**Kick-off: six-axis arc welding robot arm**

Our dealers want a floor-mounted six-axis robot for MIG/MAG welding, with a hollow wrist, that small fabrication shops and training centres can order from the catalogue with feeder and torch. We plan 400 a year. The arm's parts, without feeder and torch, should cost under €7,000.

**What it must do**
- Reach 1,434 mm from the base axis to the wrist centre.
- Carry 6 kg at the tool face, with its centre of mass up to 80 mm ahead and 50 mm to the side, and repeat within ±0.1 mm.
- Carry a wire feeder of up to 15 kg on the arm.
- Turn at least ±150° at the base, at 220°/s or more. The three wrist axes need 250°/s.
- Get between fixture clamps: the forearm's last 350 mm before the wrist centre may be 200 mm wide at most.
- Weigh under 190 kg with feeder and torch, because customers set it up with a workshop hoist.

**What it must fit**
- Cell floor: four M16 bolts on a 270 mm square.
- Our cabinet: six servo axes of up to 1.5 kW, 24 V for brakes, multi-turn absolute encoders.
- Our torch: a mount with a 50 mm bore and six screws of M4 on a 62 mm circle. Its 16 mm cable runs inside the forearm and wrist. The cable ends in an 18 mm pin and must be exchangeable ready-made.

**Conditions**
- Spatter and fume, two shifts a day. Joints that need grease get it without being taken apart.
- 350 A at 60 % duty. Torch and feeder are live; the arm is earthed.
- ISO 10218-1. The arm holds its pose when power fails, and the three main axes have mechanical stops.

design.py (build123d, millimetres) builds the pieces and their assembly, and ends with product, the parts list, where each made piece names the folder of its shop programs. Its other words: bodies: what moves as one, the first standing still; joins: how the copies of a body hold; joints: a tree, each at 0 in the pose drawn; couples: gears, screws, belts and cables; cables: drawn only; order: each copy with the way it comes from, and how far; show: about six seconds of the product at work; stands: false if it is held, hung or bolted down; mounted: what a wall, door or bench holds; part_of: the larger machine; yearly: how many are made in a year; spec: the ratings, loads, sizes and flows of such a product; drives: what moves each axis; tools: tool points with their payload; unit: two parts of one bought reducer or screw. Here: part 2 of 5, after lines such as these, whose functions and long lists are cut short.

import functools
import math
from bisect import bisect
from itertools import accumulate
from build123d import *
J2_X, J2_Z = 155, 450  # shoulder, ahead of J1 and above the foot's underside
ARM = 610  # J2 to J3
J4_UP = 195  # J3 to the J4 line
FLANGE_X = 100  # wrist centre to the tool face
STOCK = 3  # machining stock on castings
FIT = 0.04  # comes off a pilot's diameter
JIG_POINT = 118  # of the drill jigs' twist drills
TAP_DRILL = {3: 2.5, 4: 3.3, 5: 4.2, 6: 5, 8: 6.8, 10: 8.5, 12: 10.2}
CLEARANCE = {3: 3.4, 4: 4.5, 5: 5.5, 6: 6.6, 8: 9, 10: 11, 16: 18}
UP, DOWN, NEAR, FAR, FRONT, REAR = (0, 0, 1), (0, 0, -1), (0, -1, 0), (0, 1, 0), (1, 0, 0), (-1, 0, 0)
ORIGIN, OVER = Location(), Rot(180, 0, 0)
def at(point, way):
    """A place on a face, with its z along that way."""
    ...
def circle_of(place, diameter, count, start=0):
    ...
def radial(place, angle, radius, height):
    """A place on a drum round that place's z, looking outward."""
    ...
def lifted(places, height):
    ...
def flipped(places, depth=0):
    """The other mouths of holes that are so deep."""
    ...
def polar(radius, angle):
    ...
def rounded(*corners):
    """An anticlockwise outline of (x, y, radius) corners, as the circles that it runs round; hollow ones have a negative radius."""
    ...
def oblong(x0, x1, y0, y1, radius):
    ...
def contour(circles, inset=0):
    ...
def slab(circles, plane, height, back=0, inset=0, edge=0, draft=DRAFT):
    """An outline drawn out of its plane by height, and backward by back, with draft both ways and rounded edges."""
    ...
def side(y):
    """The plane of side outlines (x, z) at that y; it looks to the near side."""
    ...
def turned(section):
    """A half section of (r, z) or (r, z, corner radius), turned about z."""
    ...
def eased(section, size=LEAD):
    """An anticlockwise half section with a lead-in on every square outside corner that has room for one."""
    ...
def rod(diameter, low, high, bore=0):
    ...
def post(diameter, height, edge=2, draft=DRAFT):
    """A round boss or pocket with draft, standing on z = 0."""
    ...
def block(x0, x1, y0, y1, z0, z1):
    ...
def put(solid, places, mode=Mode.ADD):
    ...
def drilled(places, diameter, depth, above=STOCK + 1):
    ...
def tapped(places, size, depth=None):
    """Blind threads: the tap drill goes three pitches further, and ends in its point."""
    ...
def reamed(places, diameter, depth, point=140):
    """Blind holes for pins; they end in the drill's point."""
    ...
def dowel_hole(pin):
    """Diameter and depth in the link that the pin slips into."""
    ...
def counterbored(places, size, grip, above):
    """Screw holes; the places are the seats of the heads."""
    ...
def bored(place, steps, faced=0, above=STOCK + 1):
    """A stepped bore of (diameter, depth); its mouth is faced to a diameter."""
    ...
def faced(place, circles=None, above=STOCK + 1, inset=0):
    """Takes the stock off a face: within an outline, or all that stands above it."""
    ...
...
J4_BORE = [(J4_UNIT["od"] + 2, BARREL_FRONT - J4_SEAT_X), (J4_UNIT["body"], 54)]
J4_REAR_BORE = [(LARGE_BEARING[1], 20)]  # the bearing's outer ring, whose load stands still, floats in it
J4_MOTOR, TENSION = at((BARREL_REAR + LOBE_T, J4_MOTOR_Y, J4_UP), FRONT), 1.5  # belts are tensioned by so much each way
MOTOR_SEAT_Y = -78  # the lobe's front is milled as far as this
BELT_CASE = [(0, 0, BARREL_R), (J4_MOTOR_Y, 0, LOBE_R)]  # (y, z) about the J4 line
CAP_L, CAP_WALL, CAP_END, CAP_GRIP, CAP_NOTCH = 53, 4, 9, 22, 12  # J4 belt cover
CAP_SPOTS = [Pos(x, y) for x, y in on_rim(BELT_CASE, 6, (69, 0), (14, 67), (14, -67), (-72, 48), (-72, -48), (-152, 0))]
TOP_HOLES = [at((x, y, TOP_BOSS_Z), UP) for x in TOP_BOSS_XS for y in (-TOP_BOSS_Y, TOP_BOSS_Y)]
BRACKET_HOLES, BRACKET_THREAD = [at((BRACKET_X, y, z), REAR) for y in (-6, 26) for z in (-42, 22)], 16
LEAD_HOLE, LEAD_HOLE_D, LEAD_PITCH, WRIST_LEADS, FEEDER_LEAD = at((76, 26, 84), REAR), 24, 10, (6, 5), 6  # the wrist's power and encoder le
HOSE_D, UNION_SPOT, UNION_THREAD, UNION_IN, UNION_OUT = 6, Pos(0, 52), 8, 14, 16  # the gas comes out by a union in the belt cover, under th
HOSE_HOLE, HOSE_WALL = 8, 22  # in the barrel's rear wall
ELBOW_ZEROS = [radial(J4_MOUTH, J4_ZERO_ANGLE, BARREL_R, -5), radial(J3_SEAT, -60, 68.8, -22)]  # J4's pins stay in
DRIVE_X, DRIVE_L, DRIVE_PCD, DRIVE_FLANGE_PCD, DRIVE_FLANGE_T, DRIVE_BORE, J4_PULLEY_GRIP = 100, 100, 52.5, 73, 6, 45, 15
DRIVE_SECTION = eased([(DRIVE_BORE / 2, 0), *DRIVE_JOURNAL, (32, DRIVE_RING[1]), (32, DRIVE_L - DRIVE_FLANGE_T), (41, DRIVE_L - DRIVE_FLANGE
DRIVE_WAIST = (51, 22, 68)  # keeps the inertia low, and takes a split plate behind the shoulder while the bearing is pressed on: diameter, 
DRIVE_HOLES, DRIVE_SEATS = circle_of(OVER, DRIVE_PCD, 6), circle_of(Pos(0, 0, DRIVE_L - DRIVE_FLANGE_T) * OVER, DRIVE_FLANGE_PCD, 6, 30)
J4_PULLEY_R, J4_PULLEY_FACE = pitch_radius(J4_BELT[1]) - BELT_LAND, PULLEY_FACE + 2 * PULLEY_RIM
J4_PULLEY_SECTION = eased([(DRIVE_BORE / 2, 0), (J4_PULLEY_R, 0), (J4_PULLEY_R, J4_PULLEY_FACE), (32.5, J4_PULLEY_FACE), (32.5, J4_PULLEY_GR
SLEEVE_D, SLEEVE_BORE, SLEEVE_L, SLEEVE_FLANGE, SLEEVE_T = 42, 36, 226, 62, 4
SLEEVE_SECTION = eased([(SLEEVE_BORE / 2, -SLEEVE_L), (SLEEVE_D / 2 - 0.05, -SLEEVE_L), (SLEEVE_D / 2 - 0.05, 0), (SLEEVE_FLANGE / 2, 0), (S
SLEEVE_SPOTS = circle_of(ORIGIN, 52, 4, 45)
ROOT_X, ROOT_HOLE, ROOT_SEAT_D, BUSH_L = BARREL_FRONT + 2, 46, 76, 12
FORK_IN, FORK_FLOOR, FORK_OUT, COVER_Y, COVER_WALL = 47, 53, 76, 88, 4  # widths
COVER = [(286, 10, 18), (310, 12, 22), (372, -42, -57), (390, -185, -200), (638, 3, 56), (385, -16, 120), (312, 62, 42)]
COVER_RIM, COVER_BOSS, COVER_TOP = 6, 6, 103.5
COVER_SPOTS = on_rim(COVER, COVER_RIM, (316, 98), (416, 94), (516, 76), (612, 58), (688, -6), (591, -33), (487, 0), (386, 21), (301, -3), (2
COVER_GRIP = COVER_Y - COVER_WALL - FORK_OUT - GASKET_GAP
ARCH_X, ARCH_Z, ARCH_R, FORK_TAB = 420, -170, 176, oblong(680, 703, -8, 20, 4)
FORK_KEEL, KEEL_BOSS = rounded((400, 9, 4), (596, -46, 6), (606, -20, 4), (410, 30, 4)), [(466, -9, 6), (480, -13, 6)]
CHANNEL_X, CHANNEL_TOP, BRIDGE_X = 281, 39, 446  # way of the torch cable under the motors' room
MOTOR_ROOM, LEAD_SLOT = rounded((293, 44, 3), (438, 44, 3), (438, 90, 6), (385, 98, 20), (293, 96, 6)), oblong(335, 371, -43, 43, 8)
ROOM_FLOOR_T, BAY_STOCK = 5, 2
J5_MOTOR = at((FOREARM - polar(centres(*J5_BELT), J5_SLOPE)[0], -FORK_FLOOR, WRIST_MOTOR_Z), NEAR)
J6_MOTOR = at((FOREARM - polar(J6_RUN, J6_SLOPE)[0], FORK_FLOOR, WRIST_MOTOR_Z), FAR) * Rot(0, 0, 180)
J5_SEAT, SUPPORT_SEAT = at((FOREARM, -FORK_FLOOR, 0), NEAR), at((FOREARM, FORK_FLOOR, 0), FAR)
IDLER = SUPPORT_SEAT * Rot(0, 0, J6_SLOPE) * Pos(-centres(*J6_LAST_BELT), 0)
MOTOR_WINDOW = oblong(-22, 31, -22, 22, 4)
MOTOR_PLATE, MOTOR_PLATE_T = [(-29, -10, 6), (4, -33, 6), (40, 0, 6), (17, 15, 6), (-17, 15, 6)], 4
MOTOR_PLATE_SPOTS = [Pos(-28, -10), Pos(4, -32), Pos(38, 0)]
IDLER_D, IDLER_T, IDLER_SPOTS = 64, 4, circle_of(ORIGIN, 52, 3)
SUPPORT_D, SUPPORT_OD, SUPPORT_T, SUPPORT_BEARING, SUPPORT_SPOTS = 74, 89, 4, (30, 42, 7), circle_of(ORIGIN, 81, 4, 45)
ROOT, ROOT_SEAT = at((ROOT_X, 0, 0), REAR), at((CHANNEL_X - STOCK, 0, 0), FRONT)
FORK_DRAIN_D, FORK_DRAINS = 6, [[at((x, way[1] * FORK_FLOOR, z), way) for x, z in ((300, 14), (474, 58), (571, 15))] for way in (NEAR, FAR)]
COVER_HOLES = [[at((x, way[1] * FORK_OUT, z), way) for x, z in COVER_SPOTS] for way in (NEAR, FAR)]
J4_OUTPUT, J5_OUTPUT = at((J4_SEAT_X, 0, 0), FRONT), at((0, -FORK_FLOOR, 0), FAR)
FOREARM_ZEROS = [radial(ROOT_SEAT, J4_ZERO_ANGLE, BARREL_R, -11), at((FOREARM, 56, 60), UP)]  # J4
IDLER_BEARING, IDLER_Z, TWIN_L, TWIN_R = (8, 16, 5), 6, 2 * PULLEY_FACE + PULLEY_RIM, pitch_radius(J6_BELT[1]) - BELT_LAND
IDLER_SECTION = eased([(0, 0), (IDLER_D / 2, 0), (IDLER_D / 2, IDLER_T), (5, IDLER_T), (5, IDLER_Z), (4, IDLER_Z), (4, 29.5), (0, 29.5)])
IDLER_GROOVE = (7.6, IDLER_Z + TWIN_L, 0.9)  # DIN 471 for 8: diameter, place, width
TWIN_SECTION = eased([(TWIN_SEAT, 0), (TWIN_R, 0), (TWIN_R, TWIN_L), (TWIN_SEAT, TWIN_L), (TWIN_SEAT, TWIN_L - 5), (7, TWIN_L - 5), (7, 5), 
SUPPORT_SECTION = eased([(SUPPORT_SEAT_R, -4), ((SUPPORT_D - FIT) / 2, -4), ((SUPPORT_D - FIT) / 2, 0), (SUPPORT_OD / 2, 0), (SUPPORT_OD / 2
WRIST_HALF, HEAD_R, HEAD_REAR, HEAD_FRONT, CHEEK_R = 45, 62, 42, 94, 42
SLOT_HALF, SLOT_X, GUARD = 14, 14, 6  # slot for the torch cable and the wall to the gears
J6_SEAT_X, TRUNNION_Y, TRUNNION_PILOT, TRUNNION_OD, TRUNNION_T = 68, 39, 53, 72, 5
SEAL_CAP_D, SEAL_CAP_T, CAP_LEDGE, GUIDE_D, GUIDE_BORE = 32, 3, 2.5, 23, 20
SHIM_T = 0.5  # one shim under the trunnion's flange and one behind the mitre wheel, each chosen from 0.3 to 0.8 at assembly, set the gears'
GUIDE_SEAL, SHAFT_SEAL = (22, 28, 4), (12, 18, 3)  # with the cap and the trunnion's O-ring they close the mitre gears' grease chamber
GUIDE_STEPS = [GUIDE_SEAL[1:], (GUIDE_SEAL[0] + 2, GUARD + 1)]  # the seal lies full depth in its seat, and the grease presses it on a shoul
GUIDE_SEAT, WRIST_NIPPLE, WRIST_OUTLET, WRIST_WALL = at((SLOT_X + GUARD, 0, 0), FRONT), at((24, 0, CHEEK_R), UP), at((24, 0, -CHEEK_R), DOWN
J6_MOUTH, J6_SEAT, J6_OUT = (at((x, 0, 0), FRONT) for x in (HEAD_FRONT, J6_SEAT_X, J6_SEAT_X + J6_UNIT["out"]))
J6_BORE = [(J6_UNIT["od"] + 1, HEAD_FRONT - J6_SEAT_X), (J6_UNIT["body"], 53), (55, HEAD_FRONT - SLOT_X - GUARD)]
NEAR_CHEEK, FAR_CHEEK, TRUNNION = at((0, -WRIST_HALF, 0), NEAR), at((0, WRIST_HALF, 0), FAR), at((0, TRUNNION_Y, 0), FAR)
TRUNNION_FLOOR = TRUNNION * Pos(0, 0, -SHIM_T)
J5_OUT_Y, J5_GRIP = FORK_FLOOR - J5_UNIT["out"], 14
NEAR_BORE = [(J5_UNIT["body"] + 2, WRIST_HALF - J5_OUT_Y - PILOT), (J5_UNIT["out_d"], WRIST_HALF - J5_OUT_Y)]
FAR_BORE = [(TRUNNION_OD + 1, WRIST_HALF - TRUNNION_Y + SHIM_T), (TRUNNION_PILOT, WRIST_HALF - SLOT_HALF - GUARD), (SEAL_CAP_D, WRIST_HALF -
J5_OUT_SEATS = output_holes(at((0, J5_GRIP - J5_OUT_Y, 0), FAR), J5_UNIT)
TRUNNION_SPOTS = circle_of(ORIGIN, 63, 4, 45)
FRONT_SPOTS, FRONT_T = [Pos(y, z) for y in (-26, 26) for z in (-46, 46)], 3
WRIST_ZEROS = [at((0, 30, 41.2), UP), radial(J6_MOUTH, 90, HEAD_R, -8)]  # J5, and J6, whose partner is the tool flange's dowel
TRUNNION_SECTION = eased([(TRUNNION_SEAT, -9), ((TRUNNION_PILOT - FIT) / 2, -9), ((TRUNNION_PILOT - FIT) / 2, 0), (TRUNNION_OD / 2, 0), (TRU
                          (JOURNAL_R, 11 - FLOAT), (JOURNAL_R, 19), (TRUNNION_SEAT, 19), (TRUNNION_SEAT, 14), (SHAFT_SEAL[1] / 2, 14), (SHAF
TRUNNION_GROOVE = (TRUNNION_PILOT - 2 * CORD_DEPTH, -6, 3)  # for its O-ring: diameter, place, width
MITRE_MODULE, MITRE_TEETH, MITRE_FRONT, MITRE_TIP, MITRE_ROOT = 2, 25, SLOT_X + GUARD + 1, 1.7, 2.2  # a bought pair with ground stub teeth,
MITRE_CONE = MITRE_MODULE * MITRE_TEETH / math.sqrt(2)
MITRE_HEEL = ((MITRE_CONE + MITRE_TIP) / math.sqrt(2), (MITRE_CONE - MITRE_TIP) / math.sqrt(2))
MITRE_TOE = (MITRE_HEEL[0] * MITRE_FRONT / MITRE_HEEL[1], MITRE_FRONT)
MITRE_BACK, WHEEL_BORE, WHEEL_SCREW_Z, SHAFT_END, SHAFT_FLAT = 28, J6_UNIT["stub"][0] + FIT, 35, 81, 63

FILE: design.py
WHEEL_SHIM, WHEEL_SHIM_Z = (25, J6_UNIT["stub"][0], SHIM_T), J6_SEAT_X - J6_UNIT["back"] - J6_UNIT["stub"][1] - SHIM_T  # on the end of the reducer's input
PINION_PRESS, SHAFT_SHOULDER = 0.04, TRUNNION_Y - 9  # H7/u6 on a ground seat: at its loosest the pinion slips at 15 N m, and it carries 1.2; its thrust keeps the shaft's shoulder on the inner bearing
MITRE_RIM = [MITRE_TOE, MITRE_HEEL, (sum(MITRE_HEEL) - MITRE_BACK, MITRE_BACK)]
WHEEL_SECTION = eased([(WHEEL_SHIM[0] / 2, MITRE_FRONT), *MITRE_RIM, (MITRE_RIM[2][0], 40), (WHEEL_BORE / 2, 40), (WHEEL_BORE / 2, WHEEL_SHIM_Z), (WHEEL_SHIM[0] / 2, WHEEL_SHIM_Z)])
MITRE_PINION_SECTION = eased([(6, MITRE_FRONT), *MITRE_RIM, (6, MITRE_BACK)], 0.3)
SHAFT_SECTION = eased([(0, MITRE_FRONT), (6 + PINION_PRESS / 2, MITRE_FRONT), (6 + PINION_PRESS / 2, MITRE_BACK), (7.5, MITRE_BACK), (7.5, SHAFT_SHOULDER), (6, SHAFT_SHOULDER), (6, 61),
                       (4 - FIT / 4, 61), (4 - FIT / 4, SHAFT_END), (0, SHAFT_END)], 0.3)
SHAFT_GROOVE = (11.5, 58, 1.1)  # DIN 471 for 12
GUIDE_L, GUIDE_NOSE = 69.5, 18  # behind and ahead of its collar, which is clamped on the reducer's output with sealant; 200 N on the steel tube's end moves it 0.02
GUIDE_LAND = [(GUIDE_SEAL[0] / 2 - 0.5, -GUIDE_L), (GUIDE_SEAL[0] / 2, 2 - GUIDE_L), (GUIDE_SEAL[0] / 2, 7 - GUIDE_L)]  # ground, with a lead-in for the seal's lip
GUIDE_SECTION = eased([(GUIDE_BORE / 2, -GUIDE_L), *GUIDE_LAND, (GUIDE_D / 2 - 0.05, 8 - GUIDE_L), (GUIDE_D / 2 - 0.05, 0), (13.9, 0), (13.9, 2),
                       (GUIDE_D / 2 - 0.05, 2), (GUIDE_D / 2 - 0.05, GUIDE_NOSE), (GUIDE_BORE / 2, GUIDE_NOSE)], 0.3)
LINER_BORE, LINER_T, LINER_LIP = 19, 0.5, 1.5  # the torch cable runs in a PTFE liner, which stands out at the rear; the torch adapter holds its flare on the tube's nose

# ---- Tool flange: 55 spigot, 45 recess, six M4 and a 4 mm dowel on 62; torch adapter ----
FLANGE_D, FLANGE_T, SPIGOT_D, RECESS_D, TOOL_PCD, FLANGE_GRIP, DOWEL = 70, FLANGE_X - J6_SEAT_X - J6_UNIT["out"], 55, 45, 62, 8, (4, 10)
FLANGE_SECTION = eased([(GUIDE_D / 2, 2), (14, 2), (14, 0), (J6_UNIT["out_d"] / 2, 0), (J6_UNIT["out_d"] / 2, -PILOT), (FLANGE_D / 2, -PILOT), (FLANGE_D / 2, FLANGE_T), ((SPIGOT_D - FIT) / 2, FLANGE_T),
                        ((SPIGOT_D - FIT) / 2, FLANGE_T + 3), (RECESS_D / 2, FLANGE_T + 3), (RECESS_D / 2, FLANGE_T - 3), (GUIDE_D / 2, FLANGE_T - 3)])
TOOL_SPOTS, (DOWEL_SPOT, MOUNT_DOWEL_SPOT) = circle_of(ORIGIN, TOOL_PCD, 6), circle_of(ORIGIN, TOOL_PCD, 2, 90)
FLANGE_DOWEL = output_dowel(Pos(0, 0, -J6_UNIT["out"]), J6_UNIT)
ADAPTER_D, ADAPTER_T, ADAPTER_NOSE, ADAPTER_L = 73, 9, 50, 15  # the laminate is only squeezed, by 10 MPa, between the flange and the torch mount
ADAPTER_SECTION = eased([(GUIDE_BORE / 2, 3.5), (SPIGOT_D / 2, 3.5), (SPIGOT_D / 2, 0), (ADAPTER_D / 2, 0), (ADAPTER_D / 2, ADAPTER_T), ((ADAPTER_NOSE - FIT) / 2, ADAPTER_T), ((ADAPTER_NOSE - FIT) / 2, ADAPTER_L), (GUIDE_BORE / 2, ADAPTER_L)])

# ---- Torch; z runs from the tool face ----
MOUNT_D, MOUNT_L, BOOT_END, HOLDER_D, HOLDER_END, COLLAR_END, NECK_D = 70, 63, 137, 42, 170, 189, 15
MOUNT_FOOT, SCALLOP_D, MOUNT_CORE, BOOT_STRETCH = 19, 12, (48, 100, 32), 1  # the screws lie in flutes; under the boot the mount steps down
# The mount is live and its screws are at the arm's earth: each lies in a laminate cup, whose shank reaches into the adapter and whose mouth a silicone cap shuts, so no air lies between them
CUP_HOLE, CUP_SUNK, CUP_D, CUP_BORE, CUP_FLOOR, CUP_H, CUP_WASHER = 7.3, 3, 11, 8.4, 2, 10, (4.3, 8, 0.5)
CUP_SHANK, CUP_LOW = (CUP_HOLE - 0.1) / 2, ADAPTER_T - CUP_SUNK + 0.3 - MOUNT_FOOT
MOUNT_BUSH_SECTION = eased([(2.1, CUP_LOW), (CUP_SHANK, CUP_LOW), (CUP_SHANK, 0), (CUP_D / 2, 0), (CUP_D / 2, CUP_H), (CUP_BORE / 2, CUP_H), (CUP_BORE / 2, CUP_FLOOR), (2.1, CUP_FLOOR)], 0.3)
POWER_PIN_D, POWER_PIN_ZS = 18, (24, 64)  # the torch cable's end, which passes the guide tube
TORCH_SCREWS = [radial(ORIGIN, 180, POWER_PIN_D / 2, z) for z in (33, 60)]  # where their tips bear on that pin
NECK_APEX, NECK_ANGLE, NECK_BEND, NECK_RUN, DIFFUSER_L, NOZZLE_L = 306, 29, 70, 46, 12, 74
NECK_END = Pos(0, 0, NECK_APEX) * Rot(NECK_ANGLE, 0, 0) * Pos(0, 0, NECK_RUN)

# ---- Wire feeder and its bracket, in the elbow's frame ----
FEEDER_REAR, FEEDER_FRONT, FEEDER_LOW, FEEDER_TOP, FEEDER_NEAR, FEEDER_FAR, FEEDER_WALL = -213, -31, 107, 286, -45, 86, 3
FEEDER_WINDOW = oblong(-185, -57, 159, 229, 8)
FEED_ROLLS, PRESSURE_ROLLS, FEED_GEAR, FEED_MOTOR = [(-155, 173), (-85, 173)], [(-155, 208), (-85, 208)], (-120, 162), (50, 196, 72, 94)
DOOR_PULL, GEARBOX_L, GEARBOX_RIBS = oblong(-140, -124, 82, 112, 5), 26, 36  # the door's pull hangs beside the bracket, and is of plastic because the case is live
FEEDER_HOLES, FEEDER_FLOOR = [at((x, y, FEEDER_LOW), DOWN) for x in (-195, -110) for y in (-10, 52)], 14
INSULATOR_T, INSULATOR_FRONT, INSULATOR_HOLES = 4, -28, [at((x, y, FEEDER_LOW), DOWN) for x in (-85, -37) for y in (-32, 57)]  # the feeder is live, so it stands on laminate
FEEDER_BUSH, BRACKET_TOP = (6.2, 8.7, 5.5, 14, 3), FEEDER_LOW - INSULATOR_T  # its screws pass the bracket in insulating bushes
VALVE_PORTS, NIPPLE_D, NIPPLE_L = [at((FEEDER_FRONT, 40, z), FRONT) for z in (155, J4_UP)], 9, 8  # the gas valve's inlet and outlet
FEEDER_CLIP = at((FEEDER_FRONT, 62, 129), FRONT) * Rot(0, 0, -90)  # strain relief of the welding cable
GAS_NIPPLE, SIGNAL_NIPPLE = at((16, 0, 38), FRONT), at((0, 24, 48), FAR)  # on the wire outlet
BRACKET_T, BRACKET_BEND, BRACKET_WIDE, BRACKET_TOE, TOE_Y, EYE_D = 6, 10, 70, -70, (-18, 43), 7
BRACKET_REAR, BRACKET_NECK, BRACKET_ZS = -222, -98, (-25, 33)
BRACKET_KNEE, BRACKET_EYES = [(BRACKET_REAR, 70), (-124, BRACKET_ZS[0])], [(-180, 54), (-145, 24)]
STAY_REAR = -160  # a stay on the far side holds the feeder against swaying, and ends short of the eyes
BRACKET_CORNER, TOE_CORNER = 5, 10  # radii of the loaded inside corners
ROOT_GAP = 0.3  # of the stay's weld, which fills it: a 4 mm fillet inside and a flush run outside; the bead is left undrawn


def grease_outlet(place, wall):
    drilled([place], OUTLET_SIZE, OUTLET_DEPTH)
    drilled([place], TAP_DRILL[OUTLET_SIZE], wall + 2)


def stop_seat(stop, angle, wall):
    drilled([stop], STOP_SHANK, STOP_DEPTH)
    drilled([stop_screw(stop, angle, wall)], STOP_SCREW, wall + 1)


def base_box():
    """A neck from the drum, and the wider head that takes the connector plate."""
    neck = slab(oblong(-BOX_HALF, BOX_HALF, 60, BOX_Y - 20, 7), Plane.XY.offset(-STOCK), BOX_H + STOCK + 1, edge=3, draft=1.1)
    return neck + slab(oblong(-BOX_HEAD_HALF, BOX_HEAD_HALF, BOX_HEAD_Y, BOX_Y + BOX_STOCK, 7), Plane.XY.offset(-STOCK), BOX_HEAD_H + STOCK, edge=3, draft=1.1)


@functools.cache
def base_casting():
    top, inside = DRUM_H + STOCK, DRUM_D / 2 - IRON
    boss, web, under = J1_UNIT["out_d"] / 2 + 10, DECK_Z - 4, DECK_Z - DECK_T
    with BuildPart() as base:
        add(slab(oblong(-FOOT / 2, FOOT / 2, -FOOT / 2, FOOT / 2, 14), Plane.XY.offset(-STOCK), FOOT_T + STOCK, edge=2))
        add(turned([(0, 0), (DRUM_D / 2 + 3, 0), (DRUM_D / 2 + 3, FOOT_T - 1), (DRUM_D / 2, FOOT_T + 3, 4), (DRUM_D / 2 - 2.5, top), (0, top)]))
        add(base_box())
        # the well of the J1 reducer, and the room under its deck
        add(turned([(0, DECK_Z + PILOT + STOCK), (boss, DECK_Z + PILOT + STOCK, 2), (boss + 4, web, 3), (inside - 4.5, web, 8), (inside - 2, top + 1), (0, top + 1)]), mode=Mode.SUBTRACT)
        add(turned([(0, -STOCK - 1), (inside, -STOCK - 1), (inside - 2, under + 2, 8), (boss + 2, under + 2, 3), (boss - 2, under - STOCK, 2), (0, under - STOCK)]), mode=Mode.SUBTRACT)
        # connector box, with the harness's way to the middle
        room = [(88, BOX_Y - 32, 12), (-88, BOX_Y - 32, 12), (-88, 152, 12), (0, 0, -DRUM_D / 2), (88, 152, 12)]
        add(slab(room, Plane.XY.offset(-STOCK - 1), BOX_H - IRON + 1, edge=5), mode=Mode.SUBTRACT)
        add(slab(BOX_HEAD_ROOM, Plane.XY.offset(-STOCK - 1), BOX_HEAD_H - IRON + 1, edge=5), mode=Mode.SUBTRACT)
        add(slab(oblong(-70, 70, 100, 190, 10), Plane.XY.offset(-STOCK - 1), under + 2, edge=5), mode=Mode.SUBTRACT)
        put(post(STOP_BOSS, STOP_DEPTH + 4, 6), flipped([J1_STOP], 2))
        put(slab(BOX_WINDOW, Plane.XY, BOX_STOCK + 1, 26, draft=0), [BOX_FACE], Mode.SUBTRACT)
    return base.part


def make_base():
    with BuildPart() as base:
        add(base_casting())
        faced(at((0, 0, 0), DOWN))
        faced(at((0, 0, DRUM_H), UP))
        faced(ORIGIN, oblong(-DATUM_W / 2, DATUM_W / 2, DATUM_Y - 40, DATUM_Y, 8), FOOT_T + 1)  # datum edge
        faced(BOX_FACE, above=BOX_STOCK + 1)
        bored(DECK, DECK_SEAT, faced=DECK_D)
        bored(DECK_UNDER, TUBE_SEAT, faced=DECK_UNDER_D)
        drilled(output_holes(DECK_UNDER, J1_UNIT), CLEARANCE[10], DECK_T + 1)
        tapped(TUBE_HOLES, 5, TUBE_THREAD)
        drilled([BASE_CLIP, BASE_WELD_CLIP], 6, BASE_WEB_T + 1)
        drilled([DECK_PORT], 6, DECK_T)
        drilled([J1_NIPPLE], 6, BOX_WALL + 1)
        tapped([BASE_BOND], 6, BOND_THREAD)
        reamed([output_dowel(J1_SEAT, J1_UNIT)], *dowel_hole(LARGE_PIN))
        reamed([BASE_ZERO], *ZERO_HOLE, JIG_POINT)
        drilled(BASE_DRAINS, DRAIN_D, DECK_T)
        counterbored(FLOOR_SEATS, 16, FOOT_T, 8)
        drilled([J1_STOP], J1_BUFFER_D + 4, 0)
        stop_seat(J1_STOP, *J1_STOP_SCREW)
        tapped([BOX_FACE * spot for spot in PLATE_SPOTS], 5)
    return base.part


@functools.cache
def tub_body(wall=0):
    """The tub with its rear bulge and the horn that rises to the shoulder; with wall, the room inside."""
    low, high = BULGE_Z + wall, RIM_Z + STOCK + 20
    flare = (high - BULGE_Z) / (RIM_Z - BULGE_Z)
    top = [tuple(a + (b - a) * flare for a, b in zip(p, q)) for p, q in zip(BULGE_LOW, BULGE_TOP)]
    bulge = Solid.make_loft([contour(circles, wall * 1.2).moved(Pos(0, 0, z)) for circles, z in ((BULGE_LOW, low), (top, high))], ruled=True)
    with BuildPart() as tub:
        add(sculpted(HORN, 0, 12, wall))
        add(bulge if wall else bulge.fillet(8, bulge.edges().group_by(Axis.Z)[0]))
        if wall:
            split(bisect_by=Plane.XY.offset(FLOOR_Z))
    return tub.part


@functools.cache
def turret_casting():
    roof, seat, step = ROOF_Z + STOCK, J1_SEAT.position.Z - STOCK, SEAT_Y - J2_BORE[0][1] + 2
    with BuildPart() as room:
        add(tub_body(IRON))
        put(post(15, 28, 5), flipped(TUB_HOLES, -STOCK - 2), Mode.SUBTRACT)
        put(post(22, 34, 8), flipped(TUB_BOSS_HOLES, -STOCK - 2), Mode.SUBTRACT)
        put(post(32, 44, 8), flipped(EYES, -STOCK - 2), Mode.SUBTRACT)
    with BuildPart() as turret:
        add(tub_body())
        # bosses, strips and lugs on the wall
        boss = oblong(TUB_BOSS_X - TUB_BOSS_D / 2, TUB_BOSS_X + TUB_BOSS_D / 2, 226, 300, 12)
        add([slab(boss, side(-80), TUB_BOSS_Y - 66, edge=9), slab(boss, side(80), 0, TUB_BOSS_Y - 66, edge=9)])
        for x, top in zip((-PAD_X, PAD_X), PAD_TOPS):
            add(slab(oblong(x - PAD_W / 2, x + PAD_W / 2, FLOOR_Z, top, 7), side(-141), PAD_Y + STOCK - 141, edge=1.5))
        add(slab([(78, 217, 11), (120, 217, 11)], side(-98), 46, edge=6))  # pad on the horn
        add(slab(rounded((160, 158, 3), (180, 158, 3), (177, 262, 3), (160, 262, 3)), side(0), 10, 10, edge=1.5))  # J1 stop lug
        add(room.part, mode=Mode.SUBTRACT)
        add(slab(HORN_CUT, side(0), 200, 200, draft=0), mode=Mode.SUBTRACT)
        # gear case under the floor, and the J1 motor's pad on it
        add(slab(oblong(-82, 66, 100, 200, 10), Plane.XY.offset(ROOF_Z - 4), 120, draft=0), mode=Mode.SUBTRACT)
        add(slab(oblong(-70, 54, -42, 154, 20), Plane.XY.offset(SKIRT_Z + 2), roof - SKIRT_Z - 2, draft=0))
        put(post(GEAR_CASE_D, SKIRT_Z + 2 - seat), [at((0, 0, SKIRT_Z + 2), DOWN)])
        put(post(72, SKIRT_Z + 2 - seat - 12), [at((J1_MOTOR_X, J1_MOTOR_Y, SKIRT_Z + 2), DOWN)])
        put(post(J1_CHAMBER[1][0] - 2 * STOCK, SKIRT_Z - STOCK - seat + 1, 6), [at((0, 0, seat - 1), UP)], Mode.SUBTRACT)
        # shoulder ear on its neck, which is open to the rear between two webs
        add(slab(NECK, side(0), -MOTOR_Y - 2, SEAT_Y - 2, edge=7))
        put(post(EAR_PAD, 12), lifted([J2_MOTOR], STOCK - 12))
        put(post(2 * EAR_R - 0.6, SEAT_Y + STOCK - 8), lifted([J2_SEAT], 8 - SEAT_Y))
        add(slab(NECK_POCKET, side(0), -MOTOR_Y - 2 - NECK_WEB, SEAT_Y - 2 - NECK_WEB, edge=3, draft=0), mode=Mode.SUBTRACT)
        add(slab(NECK_NOTCH, side(0), 30, draft=0), mode=Mode.SUBTRACT)
        put(post(STOP_BOSS, STOP_DEPTH + 8, 1), lifted([J2_STOP], -STOP_DEPTH - 6))
        put(turned([(0, -30), (EAR_HOLE / 2 + 1, -30), (EAR_HOLE / 2, 0), (EAR_HOLE / 2 + 1, step), (EAR_MOUTH / 2 - 1, step, 2), (EAR_MOUTH / 2 + 1, 70), (0, 70)]), [at((J2_X, 0, J2_Z), FAR)], Mode.SUBTRACT)
    return turret.part


def make_turret():
    with BuildPart() as turret:
        add(turret_casting())
        bored(J1_SEAT, J1_CHAMBER, faced=GEAR_CASE_D + 8)
        tapped(case_holes(J1_SEAT, J1_UNIT), 10)
        drilled(TUB_DRAINS, DRAIN_D, FLOOR_Z - SKIRT_Z + 2)
        faced(at((0, 0, ROOF_Z), UP), J1_PAD, 100)
        bored(J1_MOTOR, PINION_POCKET)
        tapped(motor_holes(J1_MOTOR, LARGE), 8, J1_MOTOR_THREAD)
        grease_outlet(J1_OUTLET, ROOF_T)
        faced(at((0, 0, RIM_Z), UP), oblong(-260, -15, -200, 200, 10))
        tapped(TUB_HOLES, 4)
        tapped(TUB_BOSS_HOLES, 8)
        drilled(EYES[1:], EYE_SWING, 0, 40)
        tapped(EYES, 12)
        faced(at((0, -PAD_Y, 0), NEAR))
        drilled(PAD_HOLES, 8, PAD_T + 4)
        drilled([J2_MOTOR], EAR_PAD + 2, 0, 6)
        drilled([J2_MOTOR], *MOTOR_RECESS)
        tapped(motor_holes(J2_MOTOR, LARGE), 8)
        bored(J2_SEAT, J2_BORE, faced=2 * EAR_R + 2)
        tapped(case_holes(J2_SEAT, J2_UNIT), 8, 14)
        drilled([J2_STOP], STOP_BOSS + 2, 0, STOP_H + 4)
        stop_seat(J2_STOP, *J2_STOP_SCREW)
        reamed([stop_screw(J2_STOP, *J2_STOP_SCREW)], CLEARANCE[STOP_SCREW], J2_STOP_SUNK, JIG_POINT)
        grease_outlet(J2_OUTLET, J2_OUTLET_WALL)
        tapped([NECK_CLIP], 6)
        reamed([case_dowel(J1_SEAT, J1_UNIT), case_dowel(J2_SEAT, J2_UNIT)], *dowel_hole(LARGE_PIN))
        reamed(TURRET_ZEROS, *ZERO_HOLE, JIG_POINT)
    return turret.part


@functools.cache
def arm_body():
    with BuildPart() as arm:
        add(sculpted(ARM_ROWS, ARM_PARTING, 40, barrels=ARM_HUBS))
        add(slab(ARM_RIB, side(102), 9, inset=-4, draft=25))
        for pad in ARM_PADS:
            add(slab(pad, side(120), 120 - ARM_FACE + 2, edge=2, draft=3))
        for hub, unit in ((J2_HUB, J2_UNIT), (J3_HUB, J3_UNIT)):
            put(post(unit["out_d"] + HUB_RIM, 30), lifted([hub], 2 - 30))
        for hatch in HATCHES:
            add(slab(hatch, side(150), 0, HATCH_Y + STOCK - 150, inset=-1))
        for z, radius, angle, back in ARM_LUGS:
            angles = sorted((angle, angle + back * math.degrees(LUG_BACK / radius)))
            lug = lambda inward, size: [(*tuple(Vector(0, z) + polar(radius - inward, 90 - a))[:2], size) for a in angles]
            add(slab(lug(5, LUG_R)[::-1] + lug(15, LUG_R), side(ARM_PARTING), ARM_PARTING - LUG_Y, 10, edge=3))
            add(slab(lug(5, LUG_R + 3)[::-1] + lug(32, LUG_R + 8), side(ARM_PARTING), ARM_PARTING - LUG_ROOT_Y, 14, edge=3))  # its flared root
        add(slab(oblong(-20, 20, ARM_GATE.position.Z - 2, -70, 4), side(ARM_PARTING), 18, 4, edge=2))
    return arm.part


@functools.cache
def arm_room():
    """The inside of the lower arm, with the hatches by which screws and harness go in."""
    with BuildPart() as room:
        add(sculpted(ARM_ROWS, ARM_PARTING, 40, ARM_WALL, ARM_HUBS))
        for web, unit in ((J2_WEB, J2_UNIT), (J3_WEB, J3_UNIT)):
            put(post(unit["out_pcd"] + 28, 22), lifted([web], 2 - 22), Mode.SUBTRACT)
        put(post(22, ARM_PAD_T, 5), flipped(ARM_PAD_HOLES), Mode.SUBTRACT)
        put(post(11, 19, 4), flipped(sum(HATCH_HOLES, [])), Mode.SUBTRACT)
        for hatch in HATCHES:
            add(slab(hatch, side(210), 60, inset=HATCH_RIM - 1))
    return room.part


@functools.cache
def arm_casting():
    with BuildPart() as arm:
        add(arm_body())
        add(arm_room(), mode=Mode.SUBTRACT)
    return arm.part

def make_lower_arm():
    with BuildPart() as arm:
        add(arm_casting())
        for hub, web, unit in ((J2_HUB, J2_WEB, J2_UNIT), (J3_HUB, J3_WEB, J3_UNIT)):
            bored(hub, [(unit["out_d"], PILOT), HUB_RECESS], faced=unit["body"] + 4)
            drilled([web], unit["out_pcd"] + LOAD_RING_W + 2, 0)
            drilled(output_holes(web, unit), CLEARANCE[unit["out_screw"]], HUB_Y - ARM_FACE)
            drilled([web], 6, HUB_Y - ARM_FACE)  # grease nipple
        drilled(ARM_PAD_HOLES, 6, ARM_PAD_T + 1)
        faced(at((0, HATCH_Y, 0), FAR))
        faced(ARM_GATE)
        tapped(sum(HATCH_HOLES, []), 4)
        tapped([ARM_BOND], 6, BOND_THREAD)
        reamed(ARM_DOWELS, *dowel_hole(LARGE_PIN))
        reamed(ARM_ZEROS, *ZERO_HOLE, JIG_POINT)
    return arm.part


@functools.cache
def elbow_room():
    """The inside of neck and barrel, with the mouths that carry its core."""
    length, bore = BARREL_FRONT - BARREL_REAR, BARREL_R - ALU
    with BuildPart() as room:
        add(slab(ELBOW_ROOM, side(0), ELBOW_HALF - ALU, ELBOW_HALF - ALU, edge=4))
        put(turned([(0, -10), (33, -10), (33, 18, 3), (bore, 18, 6), (bore, 100, 6), (54, 112, 4), (54, length + 10), (0, length + 10)]), flipped([J4_BACK]))
        put(turned([(0, -70), (GLAND_HOLE / 2 - 0.5, -70), (GLAND_HOLE / 2 + 1, 0), (GLAND_HOLE / 2 - 0.5, 70), (0, 70)]), [at((GLAND_X, 0, GLAND_Z), FAR)])
        put(rod(14, -2 * ELBOW_HALF, 0), [GLANDS[1] * GLAND_SPOTS[0]], Mode.SUBTRACT)
        put(post(STOP_BOSS - 4, STOP_DEPTH + 8, 6), flipped([J3_STOP]), Mode.SUBTRACT)
    return room.part


@functools.cache
def elbow_casting():
    rear = BARREL_REAR - STOCK
    with BuildPart() as lobe:
        add(slab(BELT_CASE, Plane((rear, 0, J4_UP), FAR, FRONT), 30, inset=0.01, draft=0))
        add(slab(oblong(0, BARREL_REAR + LOBE_T + 7, 0, 400, 10), side(0), 170), mode=Mode.INTERSECT)
    with BuildPart() as bosses:
        for x in TOP_BOSS_XS:
            add(slab([(x, -TOP_BOSS_Y, 11), (x, 0, 12), (x, TOP_BOSS_Y, 11), (x, 0, 12)], Plane.XY.offset(255), 40))
        add(slab(oblong(0, 300, 200, TOP_BOSS_Z + STOCK, 10), side(0), 40, 40), mode=Mode.INTERSECT)
    with BuildPart() as elbow:
        add(slab(ELBOW_NECK, side(0), ELBOW_HALF, ELBOW_HALF, edge=9))
        put(rod(2 * BARREL_R, rear - BARREL_FRONT, STOCK), [J4_MOUTH])
        add([lobe.part, bosses.part])
        # the J3 motor's pocket, the reducer's seat and the pads
        add(slab(ELBOW_BOX, side(0), -POCKET_Y, 12, edge=3))
        add(slab(BRACKET_PAD, side(0), 0, 42, inset=0.2, edge=3))
        add(slab(ELBOW_POCKET, side(POCKET_Y - 1), 0, MOTOR_Y - STOCK - POCKET_Y + 1), mode=Mode.SUBTRACT)
        put(post(J3_UNIT["od"] + 6, SEAT_Y + STOCK), lifted([J3_SEAT], -SEAT_Y))
        put(post(STOP_BOSS, SEAT_Y + STOCK - 36), lifted([J3_STOP], 36 - SEAT_Y))
        put(post(GLAND_D + 2, 20), lifted(GLANDS, 2 - 20))
        put(turned([(0, -30), (ELBOW_HOLE / 2 + 1, -30), (ELBOW_HOLE / 2, 0), (ELBOW_HOLE / 2 + 2, 70), (0, 70)]), [at((0, 0, 0), FAR)], Mode.SUBTRACT)
        add(elbow_room(), mode=Mode.SUBTRACT)
    return elbow.part


def slot(width):
    """A slot along x that lets a belt be tensioned."""
    return [(-TENSION, 0, width / 2), (TENSION, 0, width / 2)]


def make_elbow():
    with BuildPart() as elbow:
        add(elbow_casting())
        faced(J3_MOTOR, J3_PAD)
        bored(J3_MOTOR, J3_MOTOR_SEAT)
        tapped(motor_holes(J3_MOTOR, LARGE), 8)
        bored(J3_SEAT, [(J3_UNIT["body"], J3_UNIT["back"] + 2)], faced=J3_UNIT["od"] + 8)
        tapped(case_holes(J3_SEAT, J3_UNIT), 5)
        drilled([J3_STOP], STOP_BOSS + 2, 0)
        stop_seat(J3_STOP, *J3_STOP_SCREW)
        grease_outlet(J3_OUTLET, J3_OUTLET_WALL)
        drilled(GLANDS, GLAND_D + 4, 0)
        tapped([gland * spot for gland in GLANDS for spot in GLAND_SPOTS], 5)
        bored(J4_MOUTH, J4_BORE, faced=2 * BARREL_R + 4)
        tapped(case_holes(J4_SEAT, J4_UNIT), 4, 11)
        faced(J4_BACK, BELT_CASE, inset=-2)
        bored(J4_BACK, J4_REAR_BORE)
        tapped([J4_BACK * spot for spot in CAP_SPOTS], 4)
        faced(J4_MOTOR, oblong(-60, MOTOR_SEAT_Y - J4_MOTOR_Y, -70, 70, 0.5), 16)
        put(slab(slot(MEDIUM["pilot"] + 0.2), Plane.XY, 1, LOBE_T + 1, draft=0), [J4_MOTOR], Mode.SUBTRACT)
        put(slab(slot(CLEARANCE[5]), Plane.XY, 1, LOBE_T + 1, draft=0), [J4_MOTOR * Pos(hole.position) for hole in motor_holes(ORIGIN, MEDIUM)], Mode.SUBTRACT)
        faced(at((0, 0, TOP_BOSS_Z), UP))
        tapped(TOP_HOLES, 8, 14)
        faced(at((BRACKET_X, 0, 0), REAR))
        tapped(BRACKET_HOLES, 8, BRACKET_THREAD)
        drilled([LEAD_HOLE], LEAD_HOLE_D, 14)
        drilled([J4_BACK * UNION_SPOT], HOSE_HOLE, HOSE_WALL)
        reamed([case_dowel(J3_SEAT, J3_UNIT), case_dowel(J4_SEAT, J4_UNIT)], *dowel_hole(LARGE_PIN))
        reamed(ELBOW_ZEROS, *ZERO_HOLE, JIG_POINT)
    return elbow.part


@functools.cache
def belt_cover_casting():
    """It stands on its rim, z = 0."""
    rim = Plane.XY.offset(-STOCK - 2)
    with BuildPart() as room:
        add(slab(BELT_CASE, rim.offset(-1), CAP_L - CAP_WALL + STOCK + 3, inset=CAP_WALL - 0.3, edge=10, draft=3))
        put(rod(CAP_NOTCH + 7, -10, CAP_L), CAP_SPOTS, Mode.SUBTRACT)
        put(post(SLEEVE_FLANGE + 4, CAP_END, 3), [Pos(0, 0, CAP_L) * OVER], Mode.SUBTRACT)
    with BuildPart() as cover:
        add(slab(BELT_CASE, rim, CAP_L + STOCK + 2, inset=-0.3, edge=14, draft=3))
        put(post(SLEEVE_FLANGE + 4, 5, 1), [Pos(0, 0, CAP_L - 2)])
        add(room.part, mode=Mode.SUBTRACT)
    return cover.part


def make_belt_cover():
    end = Pos(0, 0, CAP_L + 1)
    with BuildPart() as cover:
        add(belt_cover_casting())
        faced(OVER, above=8)
        bored(end, [(SLEEVE_D, CAP_END + 2)], faced=SLEEVE_FLANGE + 8)
        drilled([end * spot for spot in SLEEVE_SPOTS], 4, CAP_END + 2)
        drilled(lifted(CAP_SPOTS, CAP_GRIP), CAP_NOTCH, 0, CAP_L)
        drilled(lifted(CAP_SPOTS, CAP_GRIP), CLEARANCE[4], CAP_GRIP + 1)
        drilled(lifted([UNION_SPOT], CAP_L), UNION_THREAD + 0.5, CAP_WALL + 1)
    return cover.part


def bay(depth, wider=0):
    """The room inside the rim of a forearm cover, less its screw bosses; it sinks from z = 0."""
    with BuildPart() as room:
        add(slab(COVER, Plane.XY, 0, depth, inset=COVER_RIM - wider, edge=2, draft=2))
        put(post(2 * COVER_BOSS + 2 * depth * math.tan(math.radians(2)), depth + 2, 0.5, 2), [Pos(x, y, -depth - 1) for x, y in COVER_SPOTS], Mode.SUBTRACT)
    return room.part


@functools.cache
def forearm_room():
    """The gap between the forks, the torch cable's channel and the motors' room."""
    with BuildPart() as room:
        add(slab(oblong(BRIDGE_X, 800, -FORK_IN, FORK_IN, 30), Plane.XY.offset(-100), 250, draft=0))
        add(slab(oblong(CHANNEL_X, BRIDGE_X + 40, -100, CHANNEL_TOP, 4), side(0), FORK_IN, FORK_IN, draft=0))
        add(slab(MOTOR_ROOM, side(0), FORK_IN, FORK_IN, draft=0))
        add(slab(LEAD_SLOT, Plane.XY.offset(CHANNEL_TOP - 1), 10, draft=0))
        put(rod(ROOT_HOLE - 2 * STOCK, -30, 10), [ROOT])
    return room.part


@functools.cache
def forearm_casting():
    face, depth = FORK_OUT + BAY_STOCK, FORK_OUT - FORK_FLOOR
    with BuildPart() as forearm:
        put(rod(2 * BARREL_R, ROOT_X - ARCH_X - 8, STOCK), [ROOT])
        put(turned([(0, -80), (ARCH_R + 2, -80), (ARCH_R, 0), (ARCH_R + 2, 80), (0, 80)]), [at((ARCH_X, 0, ARCH_Z), FAR)], Mode.SUBTRACT)
        add(slab(COVER, side(0), face, face, inset=-2))
        for outline in (FORK_TAB, FORK_KEEL, KEEL_BOSS):
            add(slab(outline, side(0), FORK_OUT - 4, FORK_OUT - 4, inset=-1.5))
        near = Location(side(-face)) * bay(depth)
        add([near, near.mirror(Plane.XZ)], mode=Mode.SUBTRACT)
        add(forearm_room(), mode=Mode.SUBTRACT)
    return forearm.part


def make_forearm():
    wall, tall = FORK_FLOOR - FORK_IN + 1, FORK_OUT - FORK_FLOOR + 1
    with BuildPart() as forearm:
        add(forearm_casting())
        bored(ROOT, [(J4_UNIT["out_d"], PILOT), (ROOT_HOLE, CHANNEL_X - ROOT_X + 1)], faced=2 * BARREL_R + 4)
        drilled([ROOT_SEAT], ROOT_SEAT_D, 0, 8)
        drilled(output_holes(ROOT_SEAT, J4_UNIT), CLEARANCE[6], 20)
        for way, holes in zip((NEAR, FAR), COVER_HOLES):
            faced(at((0, way[1] * FORK_OUT, 0), way))
            tapped(holes, 4)
        drilled(sum(FORK_DRAINS, []), FORK_DRAIN_D, wall + 2)
        for motor in (J5_MOTOR, J6_MOTOR):
            faced(motor, MOTOR_PLATE, tall, -TENSION)
            put(slab(MOTOR_WINDOW, Plane.XY, STOCK, wall, draft=0), [motor], Mode.SUBTRACT)
            tapped([motor * spot for spot in MOTOR_PLATE_SPOTS], 4, 8)
        drilled([IDLER], IDLER_D + 4, 0, tall)
        drilled([IDLER * spot for spot in IDLER_SPOTS], 4, wall)
        bored(J5_SEAT, [(J5_UNIT["body"], wall)], faced=J5_UNIT["od"] + 3, above=tall)
        drilled(case_holes(J5_SEAT, J5_UNIT), 3, wall)
        bored(SUPPORT_SEAT, [(SUPPORT_D, wall)], faced=SUPPORT_OD + 0.5, above=tall)
        drilled([SUPPORT_SEAT * spot for spot in SUPPORT_SPOTS], 4, wall)
        reamed([output_dowel(J4_OUTPUT, J4_UNIT)], *dowel_hole(LARGE_PIN))
        drilled([case_dowel(J5_SEAT, J5_UNIT)], SMALL_PIN[0], wall)
        reamed(FOREARM_ZEROS, *ZERO_HOLE, JIG_POINT)
    return forearm.part


@functools.cache
def cover_casting():
    """The near cover; its inner face is z = 0."""
    with BuildPart() as cover:
        add([slab(COVER, Plane.XY, COVER_WALL, edge=3.5, draft=3), slab(COVER, Plane.XY, 0, COVER_GRIP + 2, draft=3)])
        add(Pos(0, 0, -COVER_GRIP - 3) * bay(COVER_GRIP + 3, 0.5).mirror(Plane.XY), mode=Mode.SUBTRACT)
    return cover.part


@functools.cache
def make_near_cover():
    with BuildPart() as cover:
        add(cover_casting())
        faced(Pos(0, 0, -COVER_GRIP) * OVER)
        faced(at((0, COVER_TOP, 0), FAR))  # where the gate was
        counterbored([Pos(x, y) for x, y in COVER_SPOTS], 4, COVER_GRIP, COVER_WALL + 1)
    return cover.part


def make_far_cover():
    with BuildPart() as cover:
        add(make_near_cover())
        mirror(about=Plane.XZ, mode=Mode.REPLACE)
    return cover.part


@functools.cache
def wrist_room():
    with BuildPart() as room:
        add(slab(oblong(-70, SLOT_X, -SLOT_HALF, SLOT_HALF, 3), Plane.XY, 70, 70, draft=0))
        put(turned([(0, SLOT_X + GUARD + STOCK), (23, SLOT_X + GUARD + STOCK, 3), (25, HEAD_FRONT + 10), (0, HEAD_FRONT + 10)]), [at((0, 0, 0), FRONT)])
    return room.part


@functools.cache
def wrist_casting():
    with BuildPart() as wrist:
        put(turned([(0, HEAD_REAR - 8), (HEAD_R, HEAD_REAR, 10), (HEAD_R, HEAD_FRONT + STOCK), (0, HEAD_FRONT + STOCK)]), [at((0, 0, 0), FRONT)])
        add(slab([(0, 0, CHEEK_R), (50, 0, CHEEK_R)], side(0), WRIST_HALF + 1, WRIST_HALF + 1))
        Box(300, 2 * WRIST_HALF, 300, mode=Mode.INTERSECT)
        add(wrist_room(), mode=Mode.SUBTRACT)
    return wrist.part


def make_wrist_body():
    with BuildPart() as wrist:
        add(wrist_casting())
        bored(J6_MOUTH, J6_BORE, faced=2 * HEAD_R + 4)
        bored(GUIDE_SEAT, GUIDE_STEPS, above=0.5)
        tapped(case_holes(J6_SEAT, J6_UNIT), 3)
        tapped([J6_MOUTH * spot for spot in FRONT_SPOTS], 4)
        bored(NEAR_CHEEK, NEAR_BORE)
        bored(FAR_CHEEK, FAR_BORE)
        counterbored(J5_OUT_SEATS, 4, J5_GRIP, J5_OUT_Y - J5_GRIP + SLOT_HALF + GUARD)
        tapped([TRUNNION_FLOOR * spot for spot in TRUNNION_SPOTS], 4)
        drilled([WRIST_NIPPLE], 6, WRIST_WALL + 1)
        grease_outlet(WRIST_OUTLET, WRIST_WALL)
        reamed([output_dowel(J5_OUTPUT, J5_UNIT), case_dowel(J6_SEAT, J6_UNIT)], *dowel_hole(SMALL_PIN))
        reamed(WRIST_ZEROS, *ZERO_HOLE, JIG_POINT)
    return wrist.part


def flank(module, teeth, tip, root):
    """One side of an involute tooth gap that is centred on x, from root to tip."""
    pitch, angle = module * teeth / 2, math.radians(20)
    base = pitch * math.cos(angle)
    half = (math.pi * module / 2 + BACKLASH) / (2 * pitch) - (math.tan(angle) - angle)
    low = max(base, pitch - root)
    radii = [low + (pitch + tip - low) * (k / 6) ** 1.5 for k in range(7)]
    points = [polar(r, math.degrees(half + math.tan(a := math.acos(base / r)) - a)) for r in radii]
    return ([polar(pitch - root, math.degrees(half))] if low > pitch - root else []) + points


def tooth_gap(side_points, beyond):
    """The outline of a gap, closed outside the blank."""
    upper = [Vector(point) for point in side_points]
    lower = [Vector(point.X, -point.Y) for point in upper]
    edges = [Edge.make_line(upper[0], lower[0]), Edge.make_line(upper[-1] + (beyond, 0), lower[-1] + (beyond, 0))]
    for points in (upper, lower):
        edges += [Edge.make_spline(points[-7:]), Edge.make_line(points[-1], points[-1] + (beyond, 0))]
        if len(points) > 7:
            edges.append(Edge.make_line(*points[:2]))
    return Wire.combine(edges)[0]


def spur_teeth(teeth, low):
    """Cuts the gaps of a J1 gear; a tooth stands on x."""
    gap = Solid.extrude(Face(tooth_gap(flank(J1_MODULE, teeth, J1_MODULE + 0.1, 1.25 * J1_MODULE), 1)), (0, 0, GEAR_FACE + 0.2))
    put(gap, circle_of(Pos(0, 0, low - 0.1), 0, teeth, 180 / teeth), Mode.SUBTRACT)


def make_centre_gear():
    with BuildPart() as gear:
        add(turned(GEAR_SECTION))
        counterbored(GEAR_SEATS, 5, GEAR_GRIP, 12)
        spur_teeth(J1_GEAR_TEETH, GEAR_LOW)
    return gear.part


def make_motor_pinion():
    with BuildPart() as pinion:
        add(turned(PINION_SECTION))
        add(block(0, KEYWAY_R, -LARGE["key"] / 2, LARGE["key"] / 2, 0, PINION_L), mode=Mode.SUBTRACT)  # DIN 6885
        spur_teeth(J1_PINION_TEETH, 0)
    return pinion.part


MITRE_FLANK = flank(MITRE_MODULE, 2 * MITRE_CONE / MITRE_MODULE, MITRE_TIP + 0.1, MITRE_ROOT)
MITRE_HEEL_PLANE = Plane((0, 0, MITRE_CONE * math.sqrt(2)), (1, 0, -1), (1, 0, 1))  # touches the back cone


def mitre_teeth():
    """Cuts the gaps of a mitre gear; they run to the apex, and one is centred on x."""
    heel = MITRE_HEEL_PLANE * tooth_gap(MITRE_FLANK, 1)
    gap = Solid.make_loft([heel.transform_geometry(Matrix([[k, 0, 0, 0], [0, k, 0, 0], [0, 0, k, 0], [0, 0, 0, 1]])) for k in (0.7, 1.03)], ruled=True)
    put(gap, circle_of(ORIGIN, 0, MITRE_TEETH), Mode.SUBTRACT)


def make_mitre_wheel():
    with BuildPart() as wheel:
        add(turned(WHEEL_SECTION))
        drilled([at((MITRE_RIM[2][0], 0, WHEEL_SCREW_Z), FRONT)], 4, 7)
        mitre_teeth()
    return wheel.part


def make_mitre_pinion():
    with BuildPart() as pinion:
        add(turned(MITRE_PINION_SECTION))
        mitre_teeth()
    return pinion.part


def ring_groove(diameter, low, width):
    add(rod(2 * diameter, low, low + width, diameter), mode=Mode.SUBTRACT)


def make_mitre_shaft():
    with BuildPart() as shaft:
        add(turned(SHAFT_SECTION))
        ring_groove(*SHAFT_GROOVE)
        add(block(SMALL["shaft"] / 2 - FLAT, 6, -6, 6, SHAFT_FLAT, SHAFT_END), mode=Mode.SUBTRACT)
    return shaft.part


def make_cable_tube():
    with BuildPart() as tube:
        add(turned(TUBE_SECTION))
        drilled(circle_of(ORIGIN, TUBE_PCD, 4, 45), CLEARANCE[5], TUBE_FLANGE_T)
    return tube.part


def make_drive_tube():
    with BuildPart() as tube:
        add(turned(DRIVE_SECTION))
        ring_groove(*DRIVE_WAIST)
        tapped(DRIVE_HOLES, 4, 12)
        drilled(DRIVE_SEATS, CLEARANCE[4], DRIVE_FLANGE_T)
    return tube.part


def groove(teeth):
    """The outline of a pulley's groove on x."""
    floor = pitch_radius(teeth) - BELT_LAND - GROOVE_DEPTH
    return [(floor + GROOVE_W / 2, 0, GROOVE_W / 2), (floor + GROOVE_DEPTH + 1, 0, GROOVE_W / 2 + 0.2)]


def pulley_grooves(teeth, low, high):
    put(slab(groove(teeth), Plane.XY.offset(low), high - low, draft=0), circle_of(ORIGIN, 0, teeth), Mode.SUBTRACT)


def make_j4_pulley():
    with BuildPart() as pulley:
        add(turned(J4_PULLEY_SECTION))
        drilled(DRIVE_HOLES, CLEARANCE[4], J4_PULLEY_GRIP + 1)
        pulley_grooves(J4_BELT[1], 0, J4_PULLEY_FACE)
    return pulley.part


def make_twin_pulley():
    with BuildPart() as pulley:
        add(turned(TWIN_SECTION))
        pulley_grooves(J6_BELT[1], 0, TWIN_L)
    return pulley.part


def make_j4_sleeve():
    with BuildPart() as sleeve:
        add(turned(SLEEVE_SECTION))
        drilled(lifted(SLEEVE_SPOTS, SLEEVE_T), CLEARANCE[4], SLEEVE_T)
    return sleeve.part


def make_idler_seat():
    with BuildPart() as seat:
        add(turned(IDLER_SECTION))
        ring_groove(*IDLER_GROOVE)
        put(slab(slot(CLEARANCE[4]), Plane.XY, IDLER_T, draft=0), [Pos(spot.position) for spot in IDLER_SPOTS], Mode.SUBTRACT)
    return seat.part


def make_support_cap():
    with BuildPart() as cap:
        add(turned(SUPPORT_SECTION))
        drilled(lifted(SUPPORT_SPOTS, SUPPORT_T), CLEARANCE[4], SUPPORT_T)
    return cap.part


def make_trunnion():
    with BuildPart() as trunnion:
        add(turned(TRUNNION_SECTION))
        ring_groove(*TRUNNION_GROOVE)
        drilled(lifted(TRUNNION_SPOTS, TRUNNION_T), CLEARANCE[4], TRUNNION_T)
    return trunnion.part


def make_guide_tube():
    with BuildPart() as tube:
        add(turned(GUIDE_SECTION))
    return tube.part

def make_guide_liner():
    inner, outer, rear = LINER_BORE / 2, (GUIDE_BORE - FIT) / 2, -GUIDE_L - LINER_LIP
    return turned([(inner, rear), (outer, rear), (outer, GUIDE_NOSE), (GUIDE_D / 2, GUIDE_NOSE), (GUIDE_D / 2, GUIDE_NOSE + LINER_T), (inner, GUIDE_NOSE + LINER_T)])


def make_tool_flange():
    with BuildPart() as flange:
        add(turned(FLANGE_SECTION))
        counterbored(output_holes(Pos(0, 0, FLANGE_GRIP), J6_UNIT), 3, FLANGE_GRIP, 6)
        tapped(lifted(TOOL_SPOTS, FLANGE_T), 4)
        drilled(lifted([DOWEL_SPOT], FLANGE_T), DOWEL[0], FLANGE_T + PILOT)
        drilled([FLANGE_DOWEL], SMALL_PIN[0], FLANGE_T, 0)
    return flange.part


def make_torch_adapter():
    with BuildPart() as adapter:
        add(turned(ADAPTER_SECTION))
        drilled(lifted(TOOL_SPOTS, ADAPTER_T), CLEARANCE[4], ADAPTER_T)
        drilled(lifted(TOOL_SPOTS, ADAPTER_T), CUP_HOLE, CUP_SUNK)
        drilled(lifted([DOWEL_SPOT, MOUNT_DOWEL_SPOT], ADAPTER_T), DOWEL[0], ADAPTER_T)
    return adapter.part


def make_mount_bush():
    with BuildPart() as bush:
        add(turned(MOUNT_BUSH_SECTION))
    return bush.part


def stop_pin(diameter):
    with BuildPart() as pin:
        add(turned(stop_section(diameter)))
        ring_groove(*STOP_GROOVE)
    return pin.part


def make_stop_pin():
    return stop_pin(STOP_D)


def make_j3_stop_pin():
    return stop_pin(J3_STOP_D)


def holes(spots, diameter):
    with Locations(*spots):
        Circle(diameter / 2, mode=Mode.SUBTRACT)


def make_tub_cover():
    with BuildPart() as cover:
        with BuildSketch() as flat:
            add(Face(contour(BULGE_TOP, TUB_COVER_BACK)))
            with Locations((TUB_COVER_X, 0)):
                Rectangle(200, 400, align=(Align.MIN, Align.CENTER), mode=Mode.SUBTRACT)
            fillet(flat.vertices().group_by(Axis.X)[-1], 4)
            with Locations((TUB_BOSS_X, -TUB_BOSS_Y), (TUB_BOSS_X, TUB_BOSS_Y)):
                Circle(TUB_BOSS_D / 2)
                Circle(CLEARANCE[8] / 2, mode=Mode.SUBTRACT)
            holes(TUB_SPOTS, CLEARANCE[4])
        extrude(flat.sketch, TUB_COVER_T, UP)
    return cover.part


def hatch_cover(k):
    with BuildPart() as cover:
        with BuildSketch() as flat:
            add(Face(contour(HATCHES[k])))
            holes(HATCH_SPOTS[k], CLEARANCE[4])
            holes([(0, k * ARM)], GROMMET_D)
            holes([WELD_ENTRIES[k]], WELD_ENTRY_D)
        extrude(flat.sketch, HATCH_T, UP)
    return cover.part


def make_shoulder_hatch():
    return hatch_cover(0)


def make_elbow_hatch():
    return hatch_cover(1)


@functools.cache
def make_gland_plate():
    with BuildPart() as plate:
        with BuildSketch():
            Circle(GLAND_D / 2)
            Circle(GROMMET_D / 2, mode=Mode.SUBTRACT)
            holes(GLAND_SPOTS, CLEARANCE[5])
        extrude(amount=GLAND_T)
    return plate.part


def make_connector_plate():
    with BuildPart() as plate:
        with BuildSketch() as flat:
            add(Face(contour(PLATE)))
            add([socket * Face(contour(SOCKET_CUT)) for socket in SOCKETS], mode=Mode.SUBTRACT)
            holes([socket * spot for socket in SOCKETS for spot in SOCKET_SPOTS], 4)
            holes(PLATE_SPOTS, CLEARANCE[5])
            holes([WELD_SPOT], WELD_HOLE)
            with Locations(WELD_SPOT * Pos(WELD_HOLE / 2, 0)):
                Rectangle(WELD_KEY, WELD_KEY, mode=Mode.SUBTRACT)
            holes([GAS_SPOT], GAS_THREAD + 0.5)
            holes([EARTH_SPOT], 6)
            holes([Pos(BOARD_X, 0) * spot for spot in BOARD_SPOTS], STANDOFF_D)
            holes([Pos(LID_X, 0) * spot for spot in LID_SPOTS], 4)
            holes([BATTERY_LEAD], BATTERY_HOLE)
        extrude(flat.sketch, PLATE_T, UP)
    return plate.part


def make_plate_gasket():
    with BuildPart() as gasket:
        with BuildSketch() as flat:
            add(Face(contour(PLATE)))
            add(Face(contour(BOX_WINDOW)), mode=Mode.SUBTRACT)
            holes(PLATE_SPOTS, CLEARANCE[5])
        extrude(flat.sketch, GASKET_T, UP)
    return gasket.part
